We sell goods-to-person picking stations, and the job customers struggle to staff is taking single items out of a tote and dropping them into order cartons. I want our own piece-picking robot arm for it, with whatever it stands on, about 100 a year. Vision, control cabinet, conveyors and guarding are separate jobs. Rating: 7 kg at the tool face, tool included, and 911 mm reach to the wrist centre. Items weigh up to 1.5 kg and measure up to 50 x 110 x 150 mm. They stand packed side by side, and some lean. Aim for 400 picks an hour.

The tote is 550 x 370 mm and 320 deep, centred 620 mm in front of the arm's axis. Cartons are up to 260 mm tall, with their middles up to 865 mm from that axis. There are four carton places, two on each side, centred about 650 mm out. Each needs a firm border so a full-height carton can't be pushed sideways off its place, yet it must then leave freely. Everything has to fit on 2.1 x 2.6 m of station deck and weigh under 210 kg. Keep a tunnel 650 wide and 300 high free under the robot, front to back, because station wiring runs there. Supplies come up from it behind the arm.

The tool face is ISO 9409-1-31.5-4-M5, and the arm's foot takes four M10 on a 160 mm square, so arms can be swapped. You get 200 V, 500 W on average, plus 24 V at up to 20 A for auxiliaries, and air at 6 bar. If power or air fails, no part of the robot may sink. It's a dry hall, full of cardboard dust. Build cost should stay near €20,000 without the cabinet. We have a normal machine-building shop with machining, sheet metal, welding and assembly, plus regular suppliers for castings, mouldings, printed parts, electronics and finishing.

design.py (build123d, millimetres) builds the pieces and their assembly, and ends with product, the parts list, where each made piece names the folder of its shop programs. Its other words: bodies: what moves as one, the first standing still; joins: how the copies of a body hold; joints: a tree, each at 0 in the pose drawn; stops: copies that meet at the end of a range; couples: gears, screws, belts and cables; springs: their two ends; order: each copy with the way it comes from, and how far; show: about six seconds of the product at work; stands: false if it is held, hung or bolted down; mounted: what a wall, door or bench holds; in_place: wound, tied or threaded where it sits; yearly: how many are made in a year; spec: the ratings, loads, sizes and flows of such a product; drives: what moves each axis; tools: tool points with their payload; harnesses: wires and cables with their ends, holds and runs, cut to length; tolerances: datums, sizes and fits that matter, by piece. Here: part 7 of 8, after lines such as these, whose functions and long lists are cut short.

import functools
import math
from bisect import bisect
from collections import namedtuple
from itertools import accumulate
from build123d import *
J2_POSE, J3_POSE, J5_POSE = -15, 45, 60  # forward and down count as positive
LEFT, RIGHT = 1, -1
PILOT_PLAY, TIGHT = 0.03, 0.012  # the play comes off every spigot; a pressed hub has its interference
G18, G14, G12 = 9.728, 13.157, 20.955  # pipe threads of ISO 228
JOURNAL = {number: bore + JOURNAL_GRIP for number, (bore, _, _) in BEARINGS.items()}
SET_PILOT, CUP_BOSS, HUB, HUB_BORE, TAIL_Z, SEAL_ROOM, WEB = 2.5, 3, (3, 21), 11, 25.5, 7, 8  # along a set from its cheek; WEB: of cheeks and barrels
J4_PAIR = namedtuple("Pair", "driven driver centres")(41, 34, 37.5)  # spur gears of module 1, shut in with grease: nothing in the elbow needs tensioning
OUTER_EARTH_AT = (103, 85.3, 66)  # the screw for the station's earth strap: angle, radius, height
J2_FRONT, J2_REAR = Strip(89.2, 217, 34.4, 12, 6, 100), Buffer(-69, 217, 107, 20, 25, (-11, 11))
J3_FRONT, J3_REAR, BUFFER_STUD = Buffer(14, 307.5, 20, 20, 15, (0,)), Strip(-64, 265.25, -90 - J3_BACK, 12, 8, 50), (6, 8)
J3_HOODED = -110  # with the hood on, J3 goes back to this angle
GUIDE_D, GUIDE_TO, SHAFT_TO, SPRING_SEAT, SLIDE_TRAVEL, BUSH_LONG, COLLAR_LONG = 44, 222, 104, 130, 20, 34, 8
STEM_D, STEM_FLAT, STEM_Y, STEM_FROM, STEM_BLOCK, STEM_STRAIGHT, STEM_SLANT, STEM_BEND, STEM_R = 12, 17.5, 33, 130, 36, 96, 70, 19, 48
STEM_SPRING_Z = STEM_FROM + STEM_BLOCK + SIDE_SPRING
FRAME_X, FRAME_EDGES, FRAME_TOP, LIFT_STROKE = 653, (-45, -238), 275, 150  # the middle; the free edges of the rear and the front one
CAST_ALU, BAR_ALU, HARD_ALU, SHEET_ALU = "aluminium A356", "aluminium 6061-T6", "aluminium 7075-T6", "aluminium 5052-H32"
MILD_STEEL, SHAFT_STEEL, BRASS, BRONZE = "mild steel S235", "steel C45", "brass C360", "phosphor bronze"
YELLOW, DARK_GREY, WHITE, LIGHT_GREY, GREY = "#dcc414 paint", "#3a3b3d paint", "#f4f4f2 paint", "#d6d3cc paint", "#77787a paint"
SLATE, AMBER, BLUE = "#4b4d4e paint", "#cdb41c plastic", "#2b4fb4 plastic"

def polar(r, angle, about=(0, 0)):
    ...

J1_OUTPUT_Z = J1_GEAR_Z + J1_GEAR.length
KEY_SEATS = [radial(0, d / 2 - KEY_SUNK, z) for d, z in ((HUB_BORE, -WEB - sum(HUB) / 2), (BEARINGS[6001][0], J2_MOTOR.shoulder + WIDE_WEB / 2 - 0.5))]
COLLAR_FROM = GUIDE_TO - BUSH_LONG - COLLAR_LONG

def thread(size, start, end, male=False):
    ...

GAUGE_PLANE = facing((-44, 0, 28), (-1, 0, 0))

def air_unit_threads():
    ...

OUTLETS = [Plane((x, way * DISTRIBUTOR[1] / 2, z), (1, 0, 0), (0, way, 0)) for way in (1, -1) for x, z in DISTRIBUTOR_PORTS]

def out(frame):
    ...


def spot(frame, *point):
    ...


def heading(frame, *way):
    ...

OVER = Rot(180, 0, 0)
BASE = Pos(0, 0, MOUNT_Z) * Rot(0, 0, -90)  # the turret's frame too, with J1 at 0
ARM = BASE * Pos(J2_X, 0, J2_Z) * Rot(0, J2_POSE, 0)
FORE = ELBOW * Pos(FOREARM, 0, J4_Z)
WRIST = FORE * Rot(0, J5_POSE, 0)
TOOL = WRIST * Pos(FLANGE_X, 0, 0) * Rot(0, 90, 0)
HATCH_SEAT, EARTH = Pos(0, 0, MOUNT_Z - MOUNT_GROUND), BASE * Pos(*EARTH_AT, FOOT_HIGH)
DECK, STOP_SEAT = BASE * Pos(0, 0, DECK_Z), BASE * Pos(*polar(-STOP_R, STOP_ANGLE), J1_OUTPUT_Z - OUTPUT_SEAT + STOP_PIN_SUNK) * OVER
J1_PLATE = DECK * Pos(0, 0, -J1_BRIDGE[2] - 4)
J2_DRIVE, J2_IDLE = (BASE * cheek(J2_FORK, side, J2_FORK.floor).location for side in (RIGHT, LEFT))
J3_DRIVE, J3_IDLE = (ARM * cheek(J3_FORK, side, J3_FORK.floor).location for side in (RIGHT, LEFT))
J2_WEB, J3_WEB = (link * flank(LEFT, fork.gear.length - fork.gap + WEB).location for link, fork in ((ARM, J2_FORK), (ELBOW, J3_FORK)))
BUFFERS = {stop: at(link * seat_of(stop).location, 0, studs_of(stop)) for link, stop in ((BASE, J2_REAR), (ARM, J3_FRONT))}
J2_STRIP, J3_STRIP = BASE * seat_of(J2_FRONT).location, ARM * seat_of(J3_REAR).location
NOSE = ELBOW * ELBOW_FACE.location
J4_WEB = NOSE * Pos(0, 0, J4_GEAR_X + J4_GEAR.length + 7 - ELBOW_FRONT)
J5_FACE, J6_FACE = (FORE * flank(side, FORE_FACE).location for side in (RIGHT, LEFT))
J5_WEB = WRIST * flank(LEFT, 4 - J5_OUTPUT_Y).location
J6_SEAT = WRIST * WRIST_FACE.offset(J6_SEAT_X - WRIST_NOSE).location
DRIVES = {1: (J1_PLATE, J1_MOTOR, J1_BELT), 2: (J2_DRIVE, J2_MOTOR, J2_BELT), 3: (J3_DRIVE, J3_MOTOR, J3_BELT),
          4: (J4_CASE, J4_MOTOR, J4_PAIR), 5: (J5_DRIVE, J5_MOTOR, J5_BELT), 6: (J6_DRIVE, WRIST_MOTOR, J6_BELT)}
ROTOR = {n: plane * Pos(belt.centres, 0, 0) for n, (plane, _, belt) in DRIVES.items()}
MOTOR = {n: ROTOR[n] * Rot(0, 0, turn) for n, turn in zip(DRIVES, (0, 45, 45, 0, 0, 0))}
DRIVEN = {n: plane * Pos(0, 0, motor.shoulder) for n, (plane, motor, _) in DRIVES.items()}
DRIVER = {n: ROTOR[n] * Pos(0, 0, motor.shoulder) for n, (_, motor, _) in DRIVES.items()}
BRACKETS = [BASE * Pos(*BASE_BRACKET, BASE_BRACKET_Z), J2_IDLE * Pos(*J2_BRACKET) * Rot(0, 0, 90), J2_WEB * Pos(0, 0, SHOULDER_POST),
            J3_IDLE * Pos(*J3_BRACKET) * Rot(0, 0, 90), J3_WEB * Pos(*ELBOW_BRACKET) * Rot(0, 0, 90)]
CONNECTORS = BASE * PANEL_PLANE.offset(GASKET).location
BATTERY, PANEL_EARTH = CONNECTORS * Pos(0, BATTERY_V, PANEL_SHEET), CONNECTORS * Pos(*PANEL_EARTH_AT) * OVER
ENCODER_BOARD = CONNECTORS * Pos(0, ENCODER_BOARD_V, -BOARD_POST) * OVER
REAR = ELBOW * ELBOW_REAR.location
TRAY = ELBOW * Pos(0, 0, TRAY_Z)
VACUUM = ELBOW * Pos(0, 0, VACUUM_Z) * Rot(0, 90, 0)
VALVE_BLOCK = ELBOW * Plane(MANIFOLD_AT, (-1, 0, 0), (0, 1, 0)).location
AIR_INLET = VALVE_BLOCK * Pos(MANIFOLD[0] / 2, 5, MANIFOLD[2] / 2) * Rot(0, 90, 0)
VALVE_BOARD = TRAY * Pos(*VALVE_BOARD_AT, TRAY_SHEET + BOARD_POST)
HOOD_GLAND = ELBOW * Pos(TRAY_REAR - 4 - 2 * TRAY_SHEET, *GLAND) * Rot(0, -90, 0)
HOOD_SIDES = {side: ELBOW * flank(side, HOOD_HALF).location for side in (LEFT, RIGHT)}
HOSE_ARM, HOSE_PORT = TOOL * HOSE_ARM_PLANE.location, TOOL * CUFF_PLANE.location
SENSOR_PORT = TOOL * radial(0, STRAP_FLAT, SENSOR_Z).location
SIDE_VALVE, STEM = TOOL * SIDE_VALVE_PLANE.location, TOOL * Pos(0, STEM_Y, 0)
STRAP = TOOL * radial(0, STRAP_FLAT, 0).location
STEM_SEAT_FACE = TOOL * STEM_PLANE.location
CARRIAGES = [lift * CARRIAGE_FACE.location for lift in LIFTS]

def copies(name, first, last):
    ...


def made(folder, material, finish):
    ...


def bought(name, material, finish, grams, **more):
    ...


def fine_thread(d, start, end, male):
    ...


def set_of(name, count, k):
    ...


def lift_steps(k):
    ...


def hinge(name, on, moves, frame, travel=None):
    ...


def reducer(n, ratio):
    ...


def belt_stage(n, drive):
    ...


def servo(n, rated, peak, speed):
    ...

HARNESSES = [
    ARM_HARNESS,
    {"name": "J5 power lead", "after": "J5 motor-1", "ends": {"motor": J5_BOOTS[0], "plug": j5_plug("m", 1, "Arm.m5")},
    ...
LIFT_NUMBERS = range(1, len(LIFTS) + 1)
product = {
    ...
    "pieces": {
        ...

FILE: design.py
        "Pressure switch": bought("pressure switch G1/8, 24 V, 1 to 10 bar, with a moulded lead", "PA6-GF30", "black plastic", 25, threads=[thread(G18, (0, 0, 0), (0, 0, -7), True)]),
        "Air distributor": bought("distributor block, four ports G1/8", "aluminium", "black anodised aluminium", 400, threads=[thread(G18, port.origin, port.offset(-8).origin) for port in OUTLETS]),
        "Distributor screw": {"bought": "ISO4762 M5x60", "finish": "stainless steel"},
        "Air rail": made("air_rail", SHEET_ALU, "aluminium"),
        "Cable duct": made("cable_duct", SHEET_ALU, GREY),
        "Deck fitting screw": {"bought": "ISO7380 M5x8", "finish": "stainless steel"},
        "Yellow box": made("yellow_box", MILD_STEEL, YELLOW),
        "Box screw": {"bought": "ISO7380 M4x8", "finish": "stainless steel"},
        "Filter regulator": bought("filter regulator G1/8, 0.5 to 8 bar", "PA6-GF30", BLUE, 260, threads=[*air_unit_threads(), thread(G18, GAUGE_PLANE.origin, GAUGE_PLANE.offset(-8).origin)]),
        "Shut-off valve": bought("lockable shut-off and exhaust valve G1/8", "PA6-GF30", BLUE, 170, threads=air_unit_threads()),
        "Air unit screw": {"bought": "ISO4762 M5x14", "finish": "blackened steel"},
        "Conduit gland": bought("swivel conduit fitting M20 x 1.5", "PA6", "black plastic", 15, threads=[fine_thread(20, 0, -9, True)]),
        "Tote": bought("storage tote", "PP", "#1c3f9e plastic", 2300, prop=True),
        "Order carton": bought("open shipping carton", "card", "#8a7147 paint", 180, prop=True),
        "Small order carton": bought("open shipping carton, low", "card", "#8a7147 paint", 150, prop=True),
        "Goods": bought("tray of 27 folding cartons of small goods", "card", "#b9b6b2 paint", 2200, prop=True),
    },
    "bodies": {
        "station": ["Base-1"],
        "J1 input": ["Bearing 6807 inner ring-1", "J1 wave generator-1", "J1 input pulley-1"],
        "turret": ["J1 flexspline-1", "Turret-1", "J1 stop pin-1", "J1 cable sleeve-1", *copies("Output screw M6", 1, 12),
            "J2 stop strip-1", *copies("High stop buffer", 1, 2), "Saddle seal-1",
            "Shoulder motor plate-1", "J2 motor-1", *copies("Motor screw M5", 5, 8), "Saddle cover-1", *copies("Saddle screw", 1, 4), *copies("Washer M4", 5, 8),
            *copies("Motor plate screw", 1, 4), "J2 circular spline-1", "Bearing 6812 inner ring-1", "Trunnion-1", *copies("Trunnion screw", 1, 6),
            "J2 bearing holder-1", "J2 holder O-ring-1", "Input seal-1", "Bearing 6001 outer ring-1", "Circlip-1", "J2 bearing carrier-1", "Bearing 6818 inner ring-1",
            "Trunnion shim-1", *copies("J2 reducer screw", 1, 12), "J2 belt-1", "Cable bracket-3", "Bracket screw-3", "J1 cable grommet-1", "J2 belt gasket-1", "J2 belt cover-1",
            *copies("Cover screw M4", 1, 6), "J2 cable gasket-1", "J2 cable cover-1", *copies("Boss cap screw", 1, 4)],
        "J1 rotor": ["J1 motor rotor-1", "J1 motor pulley-1", "Pulley washer M4-1", "Pulley screw M4, thread lock-1"],
        "J2 rotor": ["J2 motor rotor-1", "J2 motor pulley-1", "Pulley washer M4-2", "Pulley screw M4, thread lock-2"],
        "upper arm": ["Upper arm-1", "J2 flexspline-1", *copies("J2 output washer", 1, 8), *copies("Output screw M8", 1, 8), "Bearing 6812 outer ring-1", "Trunnion seal-1", "Cable bracket-2",
            "Bracket screw-2", "Low stop buffer-1", "J3 stop strip-1", "Shoulder motor plate-2", "J3 motor-1", *copies("Motor screw M5", 9, 12), *copies("Washer M4", 9, 12),
            *copies("Motor plate screw", 5, 8), "J3 circular spline-1", "Bearing 6812 inner ring-2", "Trunnion-2", *copies("Trunnion screw", 7, 12),
            "J2 clamp ring-1", "J2 grease seal-1", "Bearing 6818 outer ring-1", "Tail bearing outer ring-1",
            "J3 bearing holder-1", "J3 holder O-ring-1", "Input seal-2", "Bearing 6001 outer ring-2", "Circlip-2", "J3 bearing carrier-1", "Bearing 6814 inner ring-1",
            "Trunnion shim-2", *copies("J3 reducer screw", 1, 12), "J3 belt-1", "Cable bracket-5", "Bracket screw-4", "Upper arm gasket-1", "Upper arm cover-1",
            *copies("Cover screw M4", 7, 12), "Upper arm gasket-2", "Upper arm cover-2", *copies("Cover screw M4", 13, 18), "Fender-1", "Lower fender tie-1",
            "Upper fender tie-1"],
        "J2 input": ["J2 wave generator-1", "Bearing 6001 inner ring-1", "Input shaft-1", "J2 input pulley-1", "Input washer-1", "Pulley spacer-1",
            *copies("Shaft key", 1, 2), "Shaft circlip-1", "Tail bearing inner ring-1", "Pulley screw M4, thread lock-3"],
        "J3 rotor": ["J3 motor rotor-1", "J3 motor pulley-1", "Pulley washer M4-3", "Pulley screw M4, thread lock-4"],
        "elbow": ["Elbow-1", "J3 flexspline-1", "J3 clamp ring-1", "J3 grease seal-1", "Bearing 6814 outer ring-1", "Tail bearing outer ring-2",
            *copies("J3 output washer", 1, 8), *copies("J3 output screw", 1, 8), "Bearing 6812 outer ring-2", "Trunnion seal-2", "Cable bracket-4",
            "Web screw, thread sealant-1", "Elbow nose-1", *copies("Nose dowel", 1, 4), "Bearing 6805 outer ring-1", "J4 circular spline-1", *copies("Reducer screw M4", 1, 6),
            "J4 gear case-1", "Gear case seal-1", "J4 motor-1", *copies("Motor screw M3", 1, 4), "Filter bowl-1",
            *copies("Gear case screw", 1, 4), *copies("Nose screw", 1, 4), "Elbow gasket-1", "Elbow cover-1", *copies("Elbow cover screw", 1, 4), "Tray-1",
            *copies("Clinch nut", 1, 8), "Hose bracket-1", *copies("Tray screw, thread lock", 1, 2), *copies("Hose bracket screw", 1, 2), "Ejector-1", "Silencer-1",
            "Vacuum filter-1", "Manifold-1", *copies("Manifold O-ring", 1, 2), *copies("Manifold screw", 1, 2), "Suction valve-1", "Blow-off valve-1",
            *copies("Valve O-ring", 1, 4), *copies("Valve screw", 1, 4), "Hose fitting-1", *copies("Ejector screw", 1, 4), "Hose cuff-1", *copies("Board post", 5, 8), "Valve board-1",
            *copies("Board screw", 5, 8), "Conduit elbow-1", "Gland nut-1", "Hood-1", *copies("Hood pane", 1, 2), *copies("Hood screw, thread lock", 1, 4)],
        "J3 input": ["J3 wave generator-1", "Bearing 6001 inner ring-2", "Input shaft-2", "J3 input pulley-1", "Input washer-2", "Pulley spacer-2",
            *copies("Shaft key", 3, 4), "Shaft circlip-2", "Tail bearing inner ring-2", "Pulley screw M4, thread lock-5"],
        "J4 input": ["Bearing 6805 inner ring-1", "J4 wave generator-1", "J4 input gear-1"],
        "forearm": ["J4 flexspline-1", "Forearm-1", "J4 cable sleeve-1", *copies("J4 output screw", 1, 8), "Fork seal-1", "Fork cover-1", *copies("Fork cover screw", 1, 2),
            "J5 input flange-1", "Bearing 688 outer ring-1", "J5 circular spline-1", *copies("Wrist screw", 1, 14), "Bearing 6807 inner ring-2", "Wrist trunnion-1",
            *copies("Bearing 688 outer ring", 2, 3), *copies("Wrist screw", 15, 20), "Wrist motor plate-1", "J5 motor-1", *copies("Motor screw M3", 5, 8),
            *copies("Washer M4", 13, 16), *copies("Motor plate screw", 9, 12), "J5 belt-1", "Wrist motor plate-2", "J6 motor-1", *copies("Motor screw M3", 9, 12),
            *copies("Washer M4", 17, 20), *copies("Motor plate screw", 13, 16), "J6 belt-1", "Tool socket-1", "Air port plug-1", "J4 cable grommet-1",
            "Forearm gasket-1", "Forearm cover-1", *copies("Cover screw M3", 1, 6), "Forearm gasket-2", "Forearm cover-2", *copies("Cover screw M3", 7, 12),
            "Tool plug-1"],
        "J4 rotor": ["J4 motor rotor-1", "J4 motor pinion-1", "Pulley washer M3-1", "Pulley screw M3, thread lock-1"],
        "wrist": ["Wrist body-1", "J5 flexspline-1", *copies("J5 output screw", 1, 6), "J6 circular spline-1", "Bearing 608 outer ring-1", "J6 shim-1",
            *copies("J6 reducer screw", 1, 6), "Bearing 6807 outer ring-2", "Swivel-1", *copies("Swivel seal", 1, 2), *copies("Bearing 6804 outer ring", 1, 2),
            "Hose arm O-ring-1", "Hose arm-1", "Cuff insert-1", *copies("Hose arm screw", 1, 3), "Tool cuff-1",
            "Vacuum sensor-1", "Swivel strap-1", *copies("Strap screw, thread lock", 1, 4), "Grease plug, thread sealant-1",
            "Skirt seal-1", *copies("Valve O-ring", 5, 6), "Side cup valve-1", *copies("Valve screw", 5, 6)],
        "J5 input": ["Bearing 688 inner ring-1", "J5 wave generator-1", "J5 input pulley-1", "Pulley washer M3-3", "Pulley screw M3, thread lock-3"],
        "tool": ["J6 flexspline-1", "J6 sealing cap-1", "Tool flange-1", *copies("Flange screw", 1, 6), "Tool dowel-1", "Tool adapter-1", *copies("Tool screw", 1, 4), "Tool shaft-1", *copies("Cross screw", 1, 2),
            *copies("Bearing 6804 inner ring", 1, 2), "Shaft O-ring-1", "Slide guide-1", "Slide spring-1", "Slide bush-1", "Key screw, thread sealant-1",
            *copies("Guide set screw, thread lock", 1, 2), "Stem block-1", *copies("Stem block screw", 1, 4), *copies("Stem bush", 1, 2),
            "Side spring-1", "Key screw, thread sealant-2", "Slide seal-1", "Branch elbow-1"],
        "J6 input": ["J6 wave generator-1", "Bearing 608 inner ring-1", "J6 mitre gear-1"],
        "cross shaft": [*copies("Bearing 688 inner ring", 2, 3), "Cross shaft-1", "Mitre shim-1", "Cross shaft mitre gear-1", "J6 input pulley-1", "Pulley washer M3-5",
            "Pulley screw M3, thread lock-5"],
        "J5 rotor": ["J5 motor rotor-1", "J5 motor pulley-1", "Pulley washer M3-2", "Pulley screw M3, thread lock-2"],
        "J6 rotor": ["J6 motor rotor-1", "J6 motor pulley-1", "Pulley washer M3-4", "Pulley screw M3, thread lock-4"],
        "slide": ["Slide tube-1", "Slide collar-1", "Collar pin-1", "Cup insert-1", "Suction cup-1"],
        "side slide": ["Side stem-1", "Stem collar-1", "Spring collar-1", *copies("Stem pin", 1, 2), "Cup holder-1", "Collar pin-2", "Branch elbow-2",
            "Cup insert-2", "Suction cup-2"],
        **{f"frame {k}": [f"Lift carriage-{k}", f"Frame carrier-{k}", *set_of("Carriage screw", 4, k), f"Window frame-{k}", *set_of("Frame screw", 6, k)] for k in LIFT_NUMBERS},
    },
    "joins": [
        ["Bridge leg-1", "Foot plate-1", "weld"], ["Bridge haunch-1", "Bridge leg-1", "weld"],
        ["Cross beam-1", "Bridge haunch-1", "weld"], ["Bridge leg-2", "Foot plate-2", "weld"],
        ["Bridge haunch-2", "Bridge leg-2", "weld"], ["Cross beam-1", "Bridge haunch-2", "weld"],
        ["Bridge leg-3", "Foot plate-3", "weld"], ["Bridge haunch-3", "Bridge leg-3", "weld"],
        ["Cross beam-2", "Bridge haunch-3", "weld"], ["Bridge leg-4", "Foot plate-4", "weld"],
        ["Bridge haunch-4", "Bridge leg-4", "weld"], ["Cross beam-2", "Bridge haunch-4", "weld"],
        *([f"Bridge haunch-{k}", f"Haunch rib-{k}", "weld"] for k in range(1, 5)),
        ["Long beam-1", "Cross beam-1", "weld"], ["Long beam-1", "Cross beam-2", "weld"],
        ["Long beam-1", "Mounting plate-1", "weld"], ["Long beam-1", "Well deck-1", "weld"],
        ["Long beam-1", "Rear deck-1", "weld"], ["Long beam-1", "Side shelf-1", "weld"],
        ["Long beam-2", "Cross beam-1", "weld"], ["Long beam-2", "Cross beam-2", "weld"],
        ["Long beam-2", "Mounting plate-1", "weld"], ["Long beam-2", "Well deck-1", "weld"],
        ["Long beam-2", "Rear deck-1", "weld"], ["Long beam-2", "Side shelf-2", "weld"],
        *([f"Frame post-{k}", f"Post {plate}-{k}", "weld"] for k in LIFT_NUMBERS for plate in ("foot", "cap")),
        ["J2 stop strip-1", "Turret-1", "glue"], ["J3 stop strip-1", "Upper arm-1", "glue"], ["Cuff insert-1", "Hose arm-1", "glue"],
        ["Bearing 6807 outer ring-1", "J1 deck-1", "press"], ["Bearing 6807 inner ring-1", "J1 wave generator-1", "press"],
        ["J1 input pulley-1", "J1 wave generator-1", "press"], ["J1 stop-1", "Base-1", "press"], ["J1 stop pin-1", "Turret-1", "press"],
        *([f"J{n} motor pulley-1", f"J{n} motor rotor-1", "press"] for n in (1, 2, 3)),
        ["Bearing 6818 outer ring-1", "Upper arm-1", "press"], ["J2 grease seal-1", "Upper arm-1", "press"],
        ["Bearing 6814 outer ring-1", "Elbow-1", "press"], ["J3 grease seal-1", "Elbow-1", "press"],
        *([hub, f"Input shaft-{k}", "press"] for k, n in ((1, 2), (2, 3)) for hub in (f"J{n} wave generator-1", f"J{n} input pulley-1", f"Tail bearing inner ring-{k}")),
        ["Gear case seal-1", "J4 gear case-1", "press"],
        ["Nose dowel-3", "Elbow nose-1", "press"], ["Nose dowel-4", "Elbow nose-1", "press"],
        ["J1 cable sleeve-1", "Turret-1", "press"], ["Bearing 6812 outer ring-1", "Upper arm-1", "press"],
        ["Trunnion seal-1", "Upper arm-1", "press"], ["Input seal-1", "J2 bearing holder-1", "press"],
        ["Bearing 6001 outer ring-1", "J2 bearing holder-1", "press"], ["Input shaft-1", "Bearing 6001 inner ring-1", "press"],
        ["Bearing 6812 outer ring-2", "Elbow-1", "press"], ["Trunnion seal-2", "Elbow-1", "press"],
        ["Input seal-2", "J3 bearing holder-1", "press"], ["Bearing 6001 outer ring-2", "J3 bearing holder-1", "press"],
        ["Input shaft-2", "Bearing 6001 inner ring-2", "press"], ["Nose dowel-1", "Elbow nose-1", "press"],
        ["Nose dowel-2", "Elbow nose-1", "press"], ["Bearing 6805 outer ring-1", "Elbow nose-1", "press"],
        ["Bearing 6805 inner ring-1", "J4 wave generator-1", "press"], ["J4 input gear-1", "J4 wave generator-1", "press"],
        ["J4 cable sleeve-1", "Forearm-1", "press"], ["Bearing 688 outer ring-1", "J5 input flange-1", "press"],
        ["Bearing 688 inner ring-1", "J5 wave generator-1", "press"], ["Bearing 608 inner ring-1", "J6 wave generator-1", "press"],
        ["Bearing 608 outer ring-1", "J6 circular spline-1", "press"], ["J6 mitre gear-1", "J6 wave generator-1", "press"],
        ["Bearing 6807 outer ring-2", "Wrist body-1", "press"], ["Bearing 688 outer ring-2", "Wrist trunnion-1", "press"],
        ["Bearing 688 outer ring-3", "Wrist trunnion-1", "press"], ["Bearing 688 inner ring-2", "Cross shaft-1", "press"],
        ["Bearing 688 inner ring-3", "Cross shaft-1", "press"], ["Cross shaft mitre gear-1", "Cross shaft-1", "press"],
        ["Base plug-1", "Base socket-1", "snap"], ["J1 cable grommet-1", "J1 cable sleeve-1", "press"],
        ["J4 cable grommet-1", "J4 cable sleeve-1", "press"], ["Lower fender tie-1", "Upper arm-1", "tie"],
        ["Lower fender tie-1", "Fender-1", "tie"], ["Upper fender tie-1", "Upper arm-1", "tie"],
        ["Upper fender tie-1", "Fender-1", "tie"], ["Clinch nut-1", "Tray-1", "press"],
        ["Clinch nut-2", "Tray-1", "press"], ["Clinch nut-3", "Tray-1", "press"],
        ["Clinch nut-4", "Tray-1", "press"], ["Clinch nut-5", "Tray-1", "press"],
        ["Clinch nut-6", "Tray-1", "press"], ["Clinch nut-7", "Tray-1", "press"],
        ["Clinch nut-8", "Tray-1", "press"], ["Hood pane-1", "Hood-1", "glue"],
        ["Hood pane-2", "Hood-1", "glue"], ["Tool dowel-1", "Tool flange-1", "press"],
        ["Swivel seal-1", "Swivel-1", "press"], ["Swivel seal-2", "Swivel-1", "press"],
        ["Bearing 6804 outer ring-1", "Swivel-1", "press"], ["Bearing 6804 outer ring-2", "Swivel-1", "press"],
        ["Slide collar-1", "Slide tube-1", "press"], ["Collar pin-1", "Slide tube-1", "press"],
        ["Slide bush-1", "Slide guide-1", "press"], ["Suction cup-1", "Cup insert-1", "snap"],
        ["Suction cup-2", "Cup insert-2", "snap"], ["Clinch nut-9", "Box stand-1", "press"],
        ["Clinch nut-10", "Box stand-1", "press"], ["Clinch nut-11", "Gland wall-1", "press"],
        ["Clinch nut-12", "Gland wall-1", "press"], *([nut, "Box floor-1", "press"] for nut in copies("Clinch nut", 13, 20)), ["Goods-1", "Tote-1", "rests"],
        ["Foot dowel-1", "Mounting plate-1", "press"], ["Foot dowel-2", "Mounting plate-1", "press"],
        ["Deck dowel-1", "Base-1", "press"], ["J1 seal-1", "Base-1", "press"],
        ["Saddle seal-1", "Turret-1", "glue"], ["Fork seal-1", "Forearm-1", "glue"],
        ["Skirt seal-1", "Swivel-1", "press"], ["J6 sealing cap-1", "J6 flexspline-1", "press"],
        ["Stem bush-1", "Stem block-1", "press"], ["Stem bush-2", "Stem block-1", "press"],
        ["Stem pin-1", "Side stem-1", "press"], ["Stem pin-2", "Side stem-1", "press"],
        ["Collar pin-2", "Side stem-1", "press"],
    ],
    "joints": [  # the bare arm's ranges; in the station the box, the bridge and the conduit end J1 to J3 sooner
        hinge("J1", "station", "turret", BASE * Pos(0, 0, J1_OUTPUT_Z - 8), [-170, 170]),
        hinge("J2", "turret", "upper arm", J2_WEB, [-100 - J2_POSE, 145 - J2_POSE]),
        # The arm itself turns 283 degrees at J3, from its buffer at 70 to the one at J3_BACK. The hood on the elbow would meet the upper arm
        # beyond J3_HOODED, so the controller's limit is set there for as long as the hood is on, and that is the range listed
        hinge("J3", "upper arm", "elbow", J3_WEB, [J3_HOODED - J3_POSE, 70 - J3_POSE]),
        hinge("J4", "elbow", "forearm", J4_WEB * Pos(0, 0, -14), [-190, 190]),
        hinge("J5", "forearm", "wrist", J5_WEB, [-125 - J5_POSE, 125 - J5_POSE]),
        hinge("J6", "wrist", "tool", J6_SEAT * Pos(0, 0, 15), [-360, 360]),
        hinge("J1 input", "station", "J1 input", DRIVEN[1]),
        hinge("J2 input", "turret", "J2 input", DRIVEN[2]),
        hinge("J3 input", "upper arm", "J3 input", DRIVEN[3]),
        hinge("J4 input", "elbow", "J4 input", DRIVEN[4]),
        hinge("J5 input", "forearm", "J5 input", DRIVEN[5]),
        hinge("J6 input", "wrist", "J6 input", J6_SEAT),
        hinge("cross shaft", "wrist", "cross shaft", DRIVEN[6]),  # its bearings sit in the forearm, on J5's axis; its angle counts from the wrist
        *[hinge(f"J{n} rotor", on, f"J{n} rotor", ROTOR[n]) for n, on in zip(DRIVES, ("station", "turret", "upper arm", "elbow", "forearm", "forearm"))],
        {"name": "cup slide", "type": "slide", "on": "tool", "moves": "slide", "at": spot(TOOL, 0, 0, GUIDE_TO), "axis": -out(TOOL), "range": [0, SLIDE_TRAVEL]},
        {"name": "side cup slide", "type": "slide", "on": "tool", "moves": "side slide", "at": spot(STEM, 0, 0, STEM_FROM + STEM_BLOCK / 2), "axis": -out(TOOL), "range": [0, SLIDE_TRAVEL]},
        *({"name": f"lift {k}", "type": "slide", "on": "station", "moves": f"frame {k}", "at": spot(face, 0, 0, -30), "axis": (0, 0, 1), "range": [0, LIFT_STROKE]} for k, face in enumerate(CARRIAGES, 1)),
    ],
    "stops": [{"joint": "cup slide", "at": 0, "between": ["Slide collar-1", "Slide bush-1"]},
              {"joint": "cup slide", "at": SLIDE_TRAVEL, "between": ["Slide collar-1", "Slide guide-1"]},
              {"joint": "side cup slide", "at": 0, "between": ["Stem collar-1", "Stem block-1"]},
              {"joint": "side cup slide", "at": SLIDE_TRAVEL, "between": ["Spring collar-1", "Stem block-1"]},
              *({"joint": f"lift {k}", "at": end, "between": [f"Lift carriage-{k}", f"Lift axis-{k}"]} for k in LIFT_NUMBERS for end in (0, LIFT_STROKE))],
    "springs": [{"copy": "Slide spring-1", "from": ["tool", spot(TOOL, 0, 0, SPRING_SEAT)], "to": ["slide", spot(TOOL, 0, 0, COLLAR_FROM)]},
                {"copy": "Side spring-1", "from": ["tool", spot(STEM, 0, 0, STEM_FROM + STEM_BLOCK)], "to": ["side slide", spot(STEM, 0, 0, STEM_SPRING_Z)]}],
    "couples": [
        reducer(1, -50), reducer(2, 80), reducer(3, 80), reducer(4, -50), reducer(5, 50), reducer(6, -50),
        {"follows": "cross shaft", "drive": "J6 input", "ratio": -1, "between": ["Cross shaft mitre gear-1", "J6 mitre gear-1"]},
        {"follows": "J4 rotor", "drive": "J4 input", "ratio": -J4_PAIR.driven / J4_PAIR.driver, "between": ["J4 motor pinion-1", "J4 input gear-1"]},
        *[belt_stage(n, f"J{n} input") for n in (1, 2, 3, 5)], belt_stage(6, "cross shaft"),
    ],
    # Rated: the motor's torque x ratio x 0.75 at most; peak: three times that at most; both within what the reducer bears.
    # With their belts J2 and J3 are geared 120 and 100 to 1; at top speed their wave generators turn at 4130 and 5470 rpm.
    # J1 could turn at 370 degrees a second; a safety-rated limit, still to be set in its amplifier, must hold it to 250 to spare the crash post.
    "drives": [servo(1, 76, 200, 250), servo(2, 162, 350, 310), servo(3, 75, 157, 410), servo(4, 16.6, 34, 550), servo(5, 16.6, 23, 545),
               servo(6, 9, 23, 1000) | {"with": "J5"},
               *({"joint": f"lift {k}", "by": [f"Lift axis-{k}", f"Lift carriage-{k}"], "rated": 300, "peak": 600, "speed": 250, "brake": True} for k in LIFT_NUMBERS)],
    "tolerances": {"Input shaft": {"features": [{"at": (-d / 2, 0, seat.origin.Z), "size": "js6"} for d, seat in zip((HUB_BORE + TIGHT, JOURNAL[6001]), KEY_SEATS)]}},
    "tools": [{"on": "Tool flange-1", "at": TOOL.position, "payload_kg": 7}],
    "harnesses": HARNESSES,
    "order": [
        {"put": [*copies("Foot plate", 1, 4)]},
        {"put": [*copies("Bridge leg", 1, 4)], "from": (0, 0, 1), "travel": 60},
        {"put": [*copies("Bridge haunch", 1, 4)], "from": (0, 0, 1), "travel": 100},
        {"put": [*copies("Cross beam", 1, 2)], "from": (0, 0, 1), "travel": 100},
        {"put": [*copies("Haunch rib", 1, 4)], "from": (0, 0, -1), "travel": 30},
        {"put": [*copies("Long beam", 1, 2)], "from": (0, 0, 1), "travel": 100},
        {"put": ["Mounting plate-1"], "from": (0, 0, 1), "travel": 100},
        {"put": ["Well deck-1"], "from": (0, 0, 1), "travel": 100},
        {"put": ["Rear deck-1"], "from": (0, 0, 1), "travel": 100},
        {"put": [*copies("Side shelf", 1, 2)], "from": (0, 0, -1), "travel": 100},
        {"put": [*copies("Post foot", 1, 4)], "from": (0, 0, 1), "travel": 60},
        {"put": [*copies("Frame post", 1, 4)], "from": (0, 0, 1), "travel": 60},
        {"put": [*copies("Post cap", 1, 4)], "from": (0, 0, 1), "travel": 60},
        *(step for k in LIFT_NUMBERS for step in lift_steps(k)),
        {"put": [*copies("Foot dowel", 1, 2)], "from": (0, 0, 1), "travel": 20},
        {"put": ["Base-1"], "from": (0, 0, 1), "travel": 100},
        {"put": ["Deck dowel-1"], "from": (0, 0, 1), "travel": 50},
        {"put": ["J1 stop-1"], "from": (0, 0, 1), "travel": 70},
        {"put": [*copies("Washer M10", 1, 4)], "from": out(BASE), "travel": 10},
        {"put": [*copies("Foot bolt", 1, 4)], "from": out(BASE), "travel": 43},
        {"group": "foot bracket, tied to the harness", "steps": [
            {"put": ["Cable bracket-1"]},
        ]},
        {"put": ["@foot bracket, tied to the harness"], "from": out(BRACKETS[0]), "travel": 170},
        {"put": ["Bracket screw-1"], "from": out(BRACKETS[0]), "travel": 14},
        {"put": ["Earth washer-1"], "from": (0, 0, 1), "travel": 170},
        {"put": ["Earth screw-1"], "from": (0, 0, 1), "travel": 170},
        {"put": ["Outer earth screw-1"], "from": heading(BASE, *polar(1, OUTER_EARTH_AT[0]), 0), "travel": 16},
        {"group": "J1 drive", "steps": [
            {"put": ["J1 deck-1"]},
            {"put": ["Bearing 6807 outer ring-1", "Bearing 6807 inner ring-1"], "from": (0, 0, 1), "travel": 30},
            {"put": ["J1 circular spline-1", "J1 flexspline-1", "J1 wave generator-1"], "from": (0, 0, 1), "travel": 80},
            {"put": [*copies("Reducer screw M5", 1, 12)], "from": out(DECK * OVER), "travel": 24},
            {"put": ["J1 input pulley-1"], "from": (0, 0, -1), "travel": 20},
            {"put": [*copies("J1 motor bridge", 1, 2)], "from": (0, 0, -1), "travel": 15},
            {"put": ["J1 belt-1"], "from": (0, 0, -1), "travel": 30},
            {"group": "J1 motor", "steps": [
                {"put": ["J1 motor plate-1"]},
                {"put": ["J1 motor-1", "J1 motor rotor-1"], "from": -out(ROTOR[1]), "travel": 30},
                {"put": [*copies("Motor screw M5", 1, 4)], "from": out(MOTOR[1]), "travel": 20},
                {"put": ["J1 motor pulley-1"], "from": out(DRIVER[1]), "travel": 20},  # tight hubs are drawn on by the shaft's own thread, which spares the motor's bearings
                {"put": ["Pulley washer M4-1"], "from": out(DRIVER[1]), "travel": 12},
                {"put": ["Pulley screw M4, thread lock-1"], "from": out(DRIVER[1]), "travel": 16},
            ]},
            {"put": ["@J1 motor"], "from": (0, 0, -1), "travel": 40},
            {"put": [*copies("Washer M4", 1, 4)], "from": out(J1_PLATE * OVER), "travel": 10},
            {"put": [*copies("J1 bridge screw", 1, 4)], "from": out(J1_PLATE * OVER), "travel": 18},
        ]},
        {"put": ["@J1 drive"], "from": (0, 0, 1), "travel": 200},
        {"put": [*copies("Deck screw", 1, 7)], "from": out(DECK), "travel": 24},
        {"put": ["J1 seal-1"], "from": (0, 0, 1), "travel": 30},
        {"group": "turret", "steps": [
            {"put": ["Turret-1"]},
            {"put": ["J1 stop pin-1"], "from": (0, 0, -1), "travel": 45},
            {"put": ["J1 cable sleeve-1"], "from": (0, 0, -1), "travel": 40},
        ]},
        {"put": ["@turret"], "from": (0, 0, 1), "travel": 90},
        {"put": [*copies("Output screw M6", 1, 12)], "from": out(BASE), "travel": 24},
        {"put": ["J1 cable grommet-1"], "from": out(BASE), "travel": 60},  # closed round the harness above the open tub
        {"put": ["J2 stop strip-1"], "from": out(J2_STRIP), "travel": 20},
        {"put": [*copies("High stop buffer", 1, 2)], "from": out(BUFFERS[J2_REAR][0]), "travel": 20},
        {"group": "J2 motor", "steps": [
            {"put": ["Shoulder motor plate-1"]},
            {"put": ["J2 motor-1", "J2 motor rotor-1"], "from": -out(ROTOR[2]), "travel": 30},
            {"put": [*copies("Motor screw M5", 5, 8)], "from": out(MOTOR[2]), "travel": 20},
            {"put": ["J2 motor pulley-1"], "from": out(DRIVER[2]), "travel": 20},
            {"put": ["Pulley washer M4-2"], "from": out(DRIVER[2]), "travel": 12},
            {"put": ["Pulley screw M4, thread lock-2"], "from": out(DRIVER[2]), "travel": 16},
        ]},
        {"put": ["@J2 motor"], "from": out(J2_DRIVE), "travel": 140},
        {"put": ["Saddle seal-1"], "in_place": "poured"},
        {"put": ["Saddle cover-1"], "from": (0, 0, 1), "travel": 190},
        {"put": [*copies("Saddle screw", 1, 4)], "from": out(BASE), "travel": 18},
        {"put": [*copies("Washer M4", 5, 8)], "from": out(ROTOR[2]), "travel": 10},
        {"put": [*copies("Motor plate screw", 1, 4)], "from": out(ROTOR[2]), "travel": 18},
        {"group": "upper arm", "steps": [
            {"put": ["Upper arm-1"]},
            {"put": ["J2 grease seal-1"], "from": out(J2_DRIVE), "travel": 50},
            {"put": ["Bearing 6818 outer ring-1", "Bearing 6818 inner ring-1"], "from": out(J2_DRIVE), "travel": 45},
            {"put": ["J2 flexspline-1"], "from": out(J2_DRIVE), "travel": 50},
            {"put": ["J2 clamp ring-1"], "from": out(J2_DRIVE), "travel": 70},
            {"put": [*copies("J2 output washer", 1, 8)], "from": out(J2_WEB), "travel": 15},
            {"put": [*copies("Output screw M8", 1, 8)], "from": out(J2_WEB), "travel": 33},
            {"put": ["J2 bearing carrier-1"], "from": out(J2_DRIVE), "travel": 50},
            {"put": ["J2 circular spline-1"], "from": out(J2_DRIVE), "travel": 25},
            {"put": ["Bearing 6812 outer ring-1", "Bearing 6812 inner ring-1"], "from": out(J2_IDLE), "travel": 30},
            {"put": ["Trunnion seal-1"], "from": out(J2_IDLE), "travel": 20},
        ]},
        {"put": ["@upper arm"], "from": (0, 0, 1), "travel": 160},
        {"put": ["Trunnion shim-1"], "from": out(J2_IDLE), "travel": 30},
        {"put": ["Trunnion-1"], "from": out(J2_IDLE), "travel": 60},
        {"put": [*copies("Trunnion screw", 1, 6)], "from": out(J2_IDLE), "travel": 20},
        {"group": "shoulder bracket, tied to the harness", "steps": [
            {"put": ["Cable bracket-2"]},
        ]},
        {"put": ["@shoulder bracket, tied to the harness"], "from": out(BRACKETS[2]), "travel": 110},
        {"put": ["Bracket screw-2"], "from": out(BRACKETS[2]), "travel": 14},

        {"group": "J2 input", "steps": [
            {"put": ["J2 bearing holder-1"]},
            {"put": ["J2 holder O-ring-1"], "from": -out(J2_DRIVE), "travel": 10},
            {"put": ["Input seal-1"], "from": -out(J2_DRIVE), "travel": 15},
            {"put": ["Bearing 6001 outer ring-1", "Bearing 6001 inner ring-1"], "from": out(J2_DRIVE), "travel": 30},
            {"put": ["Circlip-1"], "from": out(J2_DRIVE), "travel": 10},
            {"group": "J2 input shaft", "steps": [
                {"put": ["Input shaft-1"]},
                {"put": ["Shaft key-1"], "from": heading(J2_DRIVE, 1, 0, 0), "travel": 10},
                {"put": ["J2 wave generator-1"], "from": -out(J2_DRIVE), "travel": 35},
                {"put": ["Shaft circlip-1"], "from": -out(J2_DRIVE), "travel": 15},
                {"put": ["Tail bearing outer ring-1", "Tail bearing inner ring-1"], "from": -out(J2_DRIVE), "travel": 10},
            ]},
            {"put": ["@J2 input shaft"], "from": -out(J2_DRIVE), "travel": 40},
            {"put": ["Pulley spacer-1"], "from": out(J2_DRIVE), "travel": 25},
            {"put": ["Shaft key-2"], "from": heading(J2_DRIVE, 1, 0, 0), "travel": 10},
            {"put": ["J2 input pulley-1"], "from": out(J2_DRIVE), "travel": 20},
            {"put": ["Input washer-1"], "from": out(J2_DRIVE), "travel": 12},
            {"put": ["Pulley screw M4, thread lock-3"], "from": out(J2_DRIVE), "travel": 16},
        ]},
        {"put": ["@J2 input"], "from": out(J2_DRIVE), "travel": 70},
        {"put": [*copies("J2 reducer screw", 1, 12)], "from": out(J2_DRIVE), "travel": 43},
        {"put": ["J2 belt-1"], "from": out(DRIVEN[2]), "travel": 30},
        {"group": "turret bracket, tied to the harness", "steps": [
            {"put": ["Cable bracket-3"]},
        ]},
        {"put": ["@turret bracket, tied to the harness"], "from": out(BRACKETS[1]), "travel": 110},
        {"put": ["Bracket screw-3"], "from": out(BRACKETS[1]), "travel": 14},
        {"put": ["Low stop buffer-1"], "from": out(BUFFERS[J3_FRONT][0]), "travel": 20},
        {"put": ["J3 stop strip-1"], "from": out(J3_STRIP), "travel": 15},
        {"group": "J3 motor", "steps": [
            {"put": ["Shoulder motor plate-2"]},
            {"put": ["J3 motor-1", "J3 motor rotor-1"], "from": -out(ROTOR[3]), "travel": 30},
            {"put": [*copies("Motor screw M5", 9, 12)], "from": out(MOTOR[3]), "travel": 20},
            {"put": ["J3 motor pulley-1"], "from": out(DRIVER[3]), "travel": 20},
            {"put": ["Pulley washer M4-3"], "from": out(DRIVER[3]), "travel": 12},
            {"put": ["Pulley screw M4, thread lock-4"], "from": out(DRIVER[3]), "travel": 16},
        ]},
        {"put": ["@J3 motor"], "from": out(J3_DRIVE), "travel": 140},
        {"put": [*copies("Washer M4", 9, 12)], "from": out(ROTOR[3]), "travel": 10},
        {"put": [*copies("Motor plate screw", 5, 8)], "from": out(ROTOR[3]), "travel": 18},
        {"group": "elbow", "steps": [
            {"put": ["Elbow-1"]},
            {"put": ["J3 grease seal-1"], "from": out(J3_DRIVE), "travel": 50},
            {"put": ["Bearing 6814 outer ring-1", "Bearing 6814 inner ring-1"], "from": out(J3_DRIVE), "travel": 45},
            {"put": ["J3 flexspline-1"], "from": out(J3_DRIVE), "travel": 50},
            {"put": ["J3 clamp ring-1"], "from": out(J3_DRIVE), "travel": 70},
            {"put": [*copies("J3 output washer", 1, 8)], "from": out(J3_WEB), "travel": 15},
            {"put": [*copies("J3 output screw", 1, 8)], "from": out(J3_WEB), "travel": 28},
            {"put": ["J3 bearing carrier-1"], "from": out(J3_DRIVE), "travel": 50},
            {"put": ["J3 circular spline-1"], "from": out(J3_DRIVE), "travel": 25},
            {"put": ["Cable bracket-4"], "path": [heading(BRACKETS[4], 0, 0, 1) * 10, heading(BRACKETS[4], -1, 0, 0) * 15, heading(BRACKETS[4], 0, 0, 1) * 50]},  # the harness is tied to it later, through the rear opening
            {"put": ["Web screw, thread sealant-1"], "from": out(BRACKETS[4]), "travel": 14},
            {"put": ["Bearing 6812 outer ring-2", "Bearing 6812 inner ring-2"], "from": out(J3_IDLE), "travel": 30},
            {"put": ["Trunnion seal-2"], "from": out(J3_IDLE), "travel": 20},
        ]},
        {"put": ["@elbow"], "from": out(ARM), "travel": 160},
        {"put": ["Trunnion shim-2"], "from": out(J3_IDLE), "travel": 30},
        {"put": ["Trunnion-2"], "from": out(J3_IDLE), "travel": 60},
        {"put": [*copies("Trunnion screw", 7, 12)], "from": out(J3_IDLE), "travel": 20},
        {"group": "J3 input", "steps": [
            {"put": ["J3 bearing holder-1"]},
            {"put": ["J3 holder O-ring-1"], "from": -out(J3_DRIVE), "travel": 10},
            {"put": ["Input seal-2"], "from": -out(J3_DRIVE), "travel": 15},
            {"put": ["Bearing 6001 outer ring-2", "Bearing 6001 inner ring-2"], "from": out(J3_DRIVE), "travel": 30},
            {"put": ["Circlip-2"], "from": out(J3_DRIVE), "travel": 10},
            {"group": "J3 input shaft", "steps": [
                {"put": ["Input shaft-2"]},
                {"put": ["Shaft key-3"], "from": heading(J3_DRIVE, 1, 0, 0), "travel": 10},
                {"put": ["J3 wave generator-1"], "from": -out(J3_DRIVE), "travel": 35},
                {"put": ["Shaft circlip-2"], "from": -out(J3_DRIVE), "travel": 15},
                {"put": ["Tail bearing outer ring-2", "Tail bearing inner ring-2"], "from": -out(J3_DRIVE), "travel": 10},
            ]},
            {"put": ["@J3 input shaft"], "from": -out(J3_DRIVE), "travel": 40},
            {"put": ["Pulley spacer-2"], "from": out(J3_DRIVE), "travel": 25},
            {"put": ["Shaft key-4"], "from": heading(J3_DRIVE, 1, 0, 0), "travel": 10},
            {"put": ["J3 input pulley-1"], "from": out(J3_DRIVE), "travel": 20},
            {"put": ["Input washer-2"], "from": out(J3_DRIVE), "travel": 12},
            {"put": ["Pulley screw M4, thread lock-5"], "from": out(J3_DRIVE), "travel": 16},
        ]},
        {"put": ["@J3 input"], "from": out(J3_DRIVE), "travel": 70},
        {"put": [*copies("J3 reducer screw", 1, 12)], "from": out(J3_DRIVE), "travel": 43},
        {"put": ["J3 belt-1"], "from": out(DRIVEN[3]), "travel": 30},
        {"group": "cheek bracket, tied to the harness", "steps": [
            {"put": ["Cable bracket-5"]},
        ]},
        {"put": ["@cheek bracket, tied to the harness"], "from": out(BRACKETS[3]), "travel": 110},
        {"put": ["Bracket screw-4"], "from": out(BRACKETS[3]), "travel": 14},
        {"group": "J4 drive", "steps": [
            {"put": ["Elbow nose-1"]},
            {"put": [*copies("Nose dowel", 1, 4)], "from": -out(NOSE), "travel": 15},
            {"put": ["Bearing 6805 outer ring-1", "Bearing 6805 inner ring-1"], "from": out(NOSE), "travel": 40},
            {"put": ["J4 circular spline-1", "J4 flexspline-1", "J4 wave generator-1"], "from": out(NOSE), "travel": 80},
            {"put": [*copies("Reducer screw M4", 1, 6)], "from": out(NOSE * OVER), "travel": 24},
            {"put": ["J4 input gear-1"], "from": -out(NOSE), "travel": 20},
            {"group": "J4 motor", "steps": [
                {"put": ["J4 gear case-1"]},
                {"put": ["Gear case seal-1"], "from": -out(NOSE), "travel": 10},
                {"put": ["J4 motor-1", "J4 motor rotor-1"], "from": -out(ROTOR[4]), "travel": 30},
                {"put": [*copies("Motor screw M3", 1, 4)], "from": out(MOTOR[4]), "travel": 36},
                {"put": ["J4 motor pinion-1"], "from": out(DRIVER[4]), "travel": 25},
                {"put": ["Pulley washer M3-1"], "from": out(DRIVER[4]), "travel": 12},
                {"put": ["Pulley screw M3, thread lock-1"], "from": out(DRIVER[4]), "travel": 14},
            ]},
            {"put": ["@J4 motor"], "from": -out(NOSE), "travel": 40},
            {"put": [*copies("Gear case screw", 1, 4)], "from": -out(NOSE), "travel": 43},
        ]},
        {"put": ["@J4 drive"], "from": out(NOSE), "travel": 130},
        {"put": [*copies("Nose screw", 1, 4)], "from": out(NOSE), "travel": 24},
        {"group": "forearm", "steps": [
            {"put": ["Forearm-1"]},
            {"put": ["J4 cable sleeve-1"], "from": -out(NOSE), "travel": 20},
        ]},
        {"put": ["@forearm"], "from": out(NOSE), "travel": 70},
        {"put": [*copies("J4 output screw", 1, 8)], "path": [out(J4_WEB) * 50, out(J6_FACE) * 90]},
        {"put": ["J4 cable grommet-1"], "path": [out(J4_WEB) * 45, out(J6_FACE) * 60]},  # through the motors' empty window
        {"put": ["Fork seal-1"], "in_place": "poured"},
        {"put": ["Fork cover-1"], "from": out(NOSE), "travel": 120},
        {"put": ["Fork cover screw-1"], "from": out(J5_FACE), "travel": 20},
        {"put": ["Fork cover screw-2"], "from": out(J6_FACE), "travel": 20},
        {"put": ["Wrist body-1"], "from": out(TOOL), "travel": 100},
        {"group": "J5 reducer", "steps": [
            {"put": ["J5 input flange-1"]},
            {"put": ["Bearing 688 outer ring-1", "Bearing 688 inner ring-1"], "from": -out(J5_FACE), "travel": 30},
            {"put": ["J5 circular spline-1", "J5 flexspline-1", "J5 wave generator-1"], "from": -out(J5_FACE), "travel": 30},
            {"put": [*copies("Wrist screw", 1, 6)], "from": out(J5_FACE), "travel": 16},
        ]},
        {"put": ["@J5 reducer"], "from": out(J5_FACE), "travel": 40},
        {"put": [*copies("Wrist screw", 7, 14)], "from": out(J5_FACE), "travel": 16},
        {"put": [*copies("J5 output screw", 1, 6)], "from": out(J5_WEB), "travel": 18},
        {"group": "J6 reducer", "steps": [
            {"put": ["J6 circular spline-1", "J6 flexspline-1", "J6 wave generator-1"]},
            {"put": ["Bearing 608 outer ring-1", "Bearing 608 inner ring-1"], "from": -out(TOOL), "travel": 30},
            {"put": ["J6 mitre gear-1"], "from": -out(TOOL), "travel": 20},
            {"put": ["J6 sealing cap-1"], "from": out(TOOL), "travel": 10},
        ]},
        {"put": ["J6 shim-1"], "from": out(TOOL), "travel": 25},
        {"put": ["@J6 reducer"], "from": out(TOOL), "travel": 60},
        {"put": [*copies("J6 reducer screw", 1, 6)], "from": out(J6_SEAT), "travel": 28},
        {"put": ["Bearing 6807 outer ring-2", "Bearing 6807 inner ring-2"], "from": out(J6_FACE), "travel": 30},
        {"group": "cross shaft", "steps": [
            {"put": ["Wrist trunnion-1"]},
            {"put": ["Bearing 688 outer ring-2", "Bearing 688 inner ring-2"], "from": -out(J6_FACE), "travel": 30},
            {"put": ["Cross shaft-1"], "from": -out(J6_FACE), "travel": 40},
            {"put": ["Bearing 688 outer ring-3", "Bearing 688 inner ring-3"], "from": out(J6_FACE), "travel": 40},  # by a sleeve that bears on both rings
            {"put": ["Mitre shim-1"], "from": -out(J6_FACE), "travel": 20},
            {"put": ["Cross shaft mitre gear-1"], "from": -out(J6_FACE), "travel": 20},
        ]},
        {"put": ["@cross shaft"], "from": out(J6_FACE), "travel": 50},
        {"put": [*copies("Wrist screw", 15, 20)], "from": out(J6_FACE), "travel": 16},
        {"put": ["Grease plug, thread sealant-1"], "from": -out(WRIST), "travel": 15},
        {"group": "J5 motor", "steps": [
            {"put": ["Wrist motor plate-1"]},
            {"put": ["J5 motor-1", "J5 motor rotor-1"], "from": -out(ROTOR[5]), "travel": 30},
            {"put": [*copies("Motor screw M3", 5, 8)], "from": out(MOTOR[5]), "travel": 18},
            {"put": ["J5 motor pulley-1"], "from": out(DRIVER[5]), "travel": 20},
            {"put": ["Pulley washer M3-2"], "from": out(DRIVER[5]), "travel": 12},
            {"put": ["Pulley screw M3, thread lock-2"], "from": out(DRIVER[5]), "travel": 14},
        ]},
        {"put": ["@J5 motor"], "from": out(ROTOR[5]), "travel": 90},
        {"put": [*copies("Washer M4", 13, 16)], "from": out(ROTOR[5]), "travel": 10},
        {"put": [*copies("Motor plate screw", 9, 12)], "from": out(ROTOR[5]), "travel": 18},
        {"put": ["J5 input pulley-1"], "from": out(DRIVEN[5]), "travel": 20},
        {"put": ["Pulley washer M3-3"], "from": out(DRIVEN[5]), "travel": 12},
        {"put": ["Pulley screw M3, thread lock-3"], "from": out(DRIVEN[5]), "travel": 14},
        {"put": ["J5 belt-1"], "from": out(DRIVEN[5]), "travel": 30},
        {"group": "J6 motor", "steps": [
            {"put": ["Wrist motor plate-2"]},
            {"put": ["J6 motor-1", "J6 motor rotor-1"], "from": -out(ROTOR[6]), "travel": 30},
            {"put": [*copies("Motor screw M3", 9, 12)], "from": out(MOTOR[6]), "travel": 18},
            {"put": ["J6 motor pulley-1"], "from": out(DRIVER[6]), "travel": 20},
            {"put": ["Pulley washer M3-4"], "from": out(DRIVER[6]), "travel": 12},
            {"put": ["Pulley screw M3, thread lock-4"], "from": out(DRIVER[6]), "travel": 14},
        ]},
        {"put": ["@J6 motor"], "from": out(ROTOR[6]), "travel": 90},
        {"put": [*copies("Washer M4", 17, 20)], "from": out(ROTOR[6]), "travel": 10},
        {"put": [*copies("Motor plate screw", 13, 16)], "from": out(ROTOR[6]), "travel": 18},
        {"put": ["J6 input pulley-1"], "from": out(DRIVEN[6]), "travel": 20},
        {"put": ["Pulley washer M3-5"], "from": out(DRIVEN[6]), "travel": 12},
        {"put": ["Pulley screw M3, thread lock-5"], "from": out(DRIVEN[6]), "travel": 14},
        {"put": ["J6 belt-1"], "from": out(DRIVEN[6]), "travel": 30},
        {"put": ["Tool flange-1"], "from": out(TOOL), "travel": 20},
        {"put": [*copies("Flange screw", 1, 6)], "from": out(TOOL), "travel": 18},
        {"put": ["Tool socket-1"], "from": out(FORE), "travel": 15},
        {"put": ["Air port plug-1"], "from": out(FORE), "travel": 15},
        {"put": ["Connector gasket-1"], "from": out(CONNECTORS), "travel": 20},
        {"group": "connector plate", "steps": [
            {"put": ["Connector plate-1"]},
            {"put": [*copies("Board post", 1, 4)], "from": out(ENCODER_BOARD), "travel": 12},
            {"put": ["Encoder board-1"], "from": out(ENCODER_BOARD), "travel": 20},
            {"put": [*copies("Board screw", 1, 4)], "from": out(ENCODER_BOARD), "travel": 14},
            {"put": ["Base socket-1"], "from": out(CONNECTORS), "travel": 20},
            {"put": [*copies("Panel screw", 1, 4)], "from": out(CONNECTORS), "travel": 16},
            {"put": ["Battery box-1"], "from": out(CONNECTORS), "travel": 20},
            {"put": [*copies("Panel screw", 5, 6)], "from": out(CONNECTORS), "travel": 16},
            {"put": ["Earth washer-2"], "from": out(PANEL_EARTH), "travel": 16},
            {"put": ["Earth screw-2"], "from": out(PANEL_EARTH), "travel": 16},
        ]},
        {"put": ["@connector plate"], "from": out(CONNECTORS), "travel": 50},
        {"put": [*copies("Connector plate screw", 1, 6)], "from": out(CONNECTORS), "travel": 20},
        {"put": ["Backup cell-1"], "from": out(CONNECTORS), "travel": 40},
        {"put": ["Backup cell-2"], "from": out(CONNECTORS), "travel": 40},
        {"put": ["Backup cell-3"], "from": out(CONNECTORS), "travel": 40},
        {"put": ["Backup cell-4"], "from": out(CONNECTORS), "travel": 40},
        {"put": ["Battery lid-1"], "from": out(CONNECTORS), "travel": 20},
        {"put": [*copies("Battery lid screw", 1, 2)], "from": out(BATTERY), "travel": 20},
        {"put": ["Base plug-1"], "from": out(CONNECTORS), "travel": 30},
        {"put": ["Hatch gasket-1"], "from": (0, 0, -1), "travel": 30},
        {"put": ["Hatch-1"], "from": (0, 0, -1), "travel": 30},
        {"put": [*copies("Hatch screw", 1, 4)], "from": out(HATCH_SEAT * Rot(0, 180, 0)), "travel": 18},
        {"put": ["J2 belt gasket-1"], "from": out(J2_DRIVE), "travel": 30},
        {"put": ["J2 belt cover-1"], "from": out(J2_DRIVE), "travel": 40},
        {"put": [*copies("Cover screw M4", 1, 6)], "from": out(J2_DRIVE), "travel": 22},
        {"put": ["J2 cable gasket-1"], "from": out(J2_IDLE), "travel": 30},
        {"put": ["J2 cable cover-1"], "from": out(J2_IDLE), "travel": 40},
        {"put": [*copies("Boss cap screw", 1, 4)], "from": out(J2_IDLE), "travel": 22},
        {"put": ["Upper arm gasket-1"], "from": out(J3_DRIVE), "travel": 30},
        {"put": ["Upper arm cover-1"], "from": out(J3_DRIVE), "travel": 40},
        {"put": [*copies("Cover screw M4", 7, 12)], "from": out(J3_DRIVE), "travel": 22},
        {"put": ["Upper arm gasket-2"], "from": out(J3_IDLE), "travel": 30},
        {"put": ["Upper arm cover-2"], "from": out(J3_IDLE), "travel": 40},
        {"put": [*copies("Cover screw M4", 13, 18)], "from": out(J3_IDLE), "travel": 22},
        {"put": ["Elbow gasket-1"], "from": out(REAR), "travel": 30},
        {"put": ["Elbow cover-1"], "from": out(REAR), "travel": 40},
        {"put": [*copies("Elbow cover screw", 1, 4)], "from": out(REAR), "travel": 20},
        {"put": ["Forearm gasket-1"], "from": out(J5_FACE), "travel": 30},
        {"put": ["Forearm cover-1"], "from": out(J5_FACE), "travel": 40},
        {"put": [*copies("Cover screw M3", 1, 6)], "from": out(J5_FACE), "travel": 20},
        {"put": ["Forearm gasket-2"], "from": out(J6_FACE), "travel": 30},
        {"put": ["Forearm cover-2"], "from": out(J6_FACE), "travel": 40},
        {"put": [*copies("Cover screw M3", 7, 12)], "from": out(J6_FACE), "travel": 20},
        {"put": ["Fender-1"], "from": out(J3_IDLE), "travel": 40},
        {"put": ["Lower fender tie-1"], "in_place": "tied"},
        {"put": ["Upper fender tie-1"], "in_place": "tied"},
        {"group": "tray", "steps": [
            {"put": ["Tray-1"]},
            {"put": [*copies("Clinch nut", 1, 4)], "from": -out(TRAY), "travel": 10},
            {"put": [*copies("Clinch nut", 5, 6)], "from": -out(HOOD_SIDES[LEFT]), "travel": 10},
            {"put": [*copies("Clinch nut", 7, 8)], "from": -out(HOOD_SIDES[RIGHT]), "travel": 10},
        ]},
        {"put": ["@tray"], "from": out(TRAY), "travel": 30},
        {"put": ["Hose bracket-1"], "from": out(TRAY), "travel": 20},
        {"put": [*copies("Tray screw, thread lock", 1, 2)], "from": out(TRAY), "travel": 18},
        {"put": [*copies("Hose bracket screw", 1, 2)], "from": out(TRAY), "travel": 20},
        {"group": "vacuum unit", "steps": [
            {"put": ["Ejector-1"]},
            {"put": ["Silencer-1"], "from": -out(VACUUM), "travel": 20},
            {"put": ["Vacuum filter-1"], "from": out(VACUUM), "travel": 20},
            {"group": "manifold", "steps": [
                {"put": ["Manifold-1"]},
                {"put": [*copies("Manifold O-ring", 1, 2)], "from": -out(VALVE_BLOCK), "travel": 10},
            ]},
            {"put": ["@manifold"], "from": out(VALVE_BLOCK), "travel": 20},
            {"put": [*copies("Manifold screw", 1, 2)], "from": out(VALVE_BLOCK), "travel": 38},
            {"put": [*copies("Valve O-ring", 1, 4)], "from": out(VALVE_BLOCK), "travel": 10},
            {"put": ["Suction valve-1"], "from": out(VALVE_BLOCK), "travel": 20},
            {"put": ["Blow-off valve-1"], "from": out(VALVE_BLOCK), "travel": 20},
            {"put": [*copies("Valve screw", 1, 4)], "from": out(VALVE_BLOCK), "travel": 22},
        ]},
        {"put": ["@vacuum unit"], "from": out(TRAY), "travel": 100},
        {"put": [*copies("Ejector screw", 1, 4)], "from": out(TRAY), "travel": 18},
        {"put": ["Hose fitting-1"], "from": out(AIR_INLET), "travel": 15},
        {"put": ["Hose cuff-1"], "from": out(VACUUM), "travel": 25},
        {"put": [*copies("Board post", 5, 8)], "from": out(TRAY), "travel": 12},
        {"put": ["Valve board-1"], "from": out(TRAY), "travel": 90},
        {"put": [*copies("Board screw", 5, 8)], "from": out(VALVE_BOARD), "travel": 14},
        {"put": ["Conduit elbow-1"], "from": out(HOOD_GLAND), "travel": 20},
        {"put": ["Gland nut-1"], "from": -out(HOOD_GLAND), "travel": 12},
        {"put": ["Filter bowl-1"], "from": out(HOOD_SIDES[RIGHT]), "travel": 40},
        {"put": ["Tool dowel-1"], "from": out(TOOL), "travel": 15},
        {"put": ["Tool adapter-1"], "from": out(TOOL), "travel": 20},
        {"put": [*copies("Tool screw", 1, 4)], "from": out(TOOL), "travel": 24},
        {"group": "tool", "steps": [  # built and leak-tested on the bench
            {"put": ["Tool shaft-1"]},
            {"group": "swivel", "steps": [
                {"put": ["Swivel-1"]},
                {"put": ["Swivel seal-1"], "from": -out(TOOL), "travel": 20},
                {"put": ["Swivel seal-2"], "from": out(TOOL), "travel": 20},
                {"put": ["Bearing 6804 outer ring-1", "Bearing 6804 inner ring-1"], "from": -out(TOOL), "travel": 30},
                {"put": ["Bearing 6804 outer ring-2", "Bearing 6804 inner ring-2"], "from": out(TOOL), "travel": 30},
                {"put": ["Hose arm O-ring-1"], "from": out(HOSE_ARM), "travel": 10},
                {"group": "hose arm", "steps": [
                    {"put": ["Hose arm-1"]},
                    {"put": ["Cuff insert-1"], "from": out(HOSE_PORT), "travel": 20},
                ]},
                {"put": ["@hose arm"], "from": out(HOSE_ARM), "travel": 20},
                {"put": [*copies("Hose arm screw", 1, 3)], "from": out(HOSE_ARM), "travel": 16},
                {"put": ["Tool cuff-1"], "from": out(HOSE_PORT), "travel": 20},
                {"put": ["Vacuum sensor-1"], "from": out(SENSOR_PORT), "travel": 15},
                {"put": ["Skirt seal-1"], "from": out(TOOL), "travel": 10},
                {"put": [*copies("Valve O-ring", 5, 6)], "from": out(SIDE_VALVE), "travel": 10},
                {"put": ["Side cup valve-1"], "from": out(SIDE_VALVE), "travel": 20},
                {"put": [*copies("Valve screw", 5, 6)], "from": out(SIDE_VALVE), "travel": 22},
            ]},
            {"put": ["@swivel"], "from": out(TOOL), "travel": 100},
            {"put": ["Shaft O-ring-1"], "from": out(TOOL), "travel": 10},
            {"group": "guide", "steps": [
                {"put": ["Slide guide-1"]},
                {"put": ["Slide spring-1"], "from": out(TOOL), "travel": 100},
                {"group": "slide", "steps": [
                    {"put": ["Slide tube-1"]},
                    {"put": ["Slide collar-1"], "from": -out(TOOL), "travel": 20},
                    {"put": ["Collar pin-1"], "from": heading(TOOL, 0, 1, 0), "travel": 30},
                ]},
                {"put": ["@slide"], "from": out(TOOL), "travel": 50},
                {"group": "bush", "steps": [
                    {"put": ["Slide bush-1"]},
                    {"put": ["Slide seal-1"], "from": out(TOOL), "travel": 10},
                ]},
                {"put": ["@bush"], "from": out(TOOL), "travel": 190},
                {"put": ["Key screw, thread sealant-1"], "from": heading(TOOL, 1, 0, 0), "travel": 20},
            ]},
            {"put": ["@guide"], "from": out(TOOL), "travel": 30},
            {"put": ["Guide set screw, thread lock-1"], "from": heading(TOOL, 0, 1, 0), "travel": 20},
            {"put": ["Guide set screw, thread lock-2"], "from": heading(TOOL, -1, 0, 0), "travel": 20},
            {"group": "side slide", "steps": [
                {"put": ["Stem block-1"]},
                {"put": ["Stem bush-1"], "from": -out(TOOL), "travel": 15},
                {"put": ["Stem bush-2"], "from": out(TOOL), "travel": 15},
                {"group": "stem", "steps": [
                    {"put": ["Side stem-1"]},
                    {"put": ["Spring collar-1"], "from": -out(TOOL), "travel": 95},
                    {"put": ["Stem pin-1"], "from": heading(TOOL, 1, 0, 0), "travel": 25},
                    {"put": ["Side spring-1"], "from": -out(TOOL), "travel": 90},
                ]},
                {"put": ["@stem"], "from": out(TOOL), "travel": 50},
                {"put": ["Stem collar-1"], "from": -out(TOOL), "travel": 15},
                {"put": ["Stem pin-2"], "from": heading(TOOL, 1, 0, 0), "travel": 25},
                {"put": ["Key screw, thread sealant-2"], "from": out(STEM_SEAT_FACE), "travel": 20},
                {"put": ["Cup holder-1"], "from": out(TOOL), "travel": 20},
                {"put": ["Collar pin-2"], "from": heading(TOOL, 1, 0, 0), "travel": 30},
            ]},
            {"put": ["@side slide"], "from": out(STEM_SEAT_FACE), "travel": 20},
            {"put": [*copies("Stem block screw", 1, 4)], "from": out(STEM_SEAT_FACE), "travel": 43},
            {"put": [*copies("Branch elbow", 1, 2)], "from": heading(TOOL, 1, 0, 0), "travel": 15},
            {"put": ["Cup insert-1"], "from": out(TOOL), "travel": 15},
            {"put": ["Suction cup-1"], "from": out(TOOL), "travel": 20},
            {"put": ["Cup insert-2"], "from": out(TOOL), "travel": 15},
            {"put": ["Suction cup-2"], "from": out(TOOL), "travel": 20},
        ]},
        {"put": ["@tool"], "from": out(TOOL), "travel": 20},
        {"put": ["Cross screw-1"], "from": heading(TOOL, 0, 1, 0), "travel": 24},
        {"put": ["Cross screw-2"], "from": heading(TOOL, -1, 0, 0), "travel": 24},
        {"put": ["Swivel strap-1"], "from": out(STRAP), "travel": 15},
        {"put": [*copies("Strap screw, thread lock", 1, 4)], "from": out(STRAP), "travel": 16},
        {"put": ["Tool plug-1"], "from": out(FORE), "travel": 9},
        {"put": ["Edge trim-1"], "in_place": "opened"},
        {"group": "box stand", "steps": [
            {"put": ["Box stand-1"]},
            {"put": [*copies("Clinch nut", 9, 10)], "from": (0, 0, -1), "travel": 10},
        ]},
        {"put": ["@box stand"], "from": (0, 0, 1), "travel": 100},
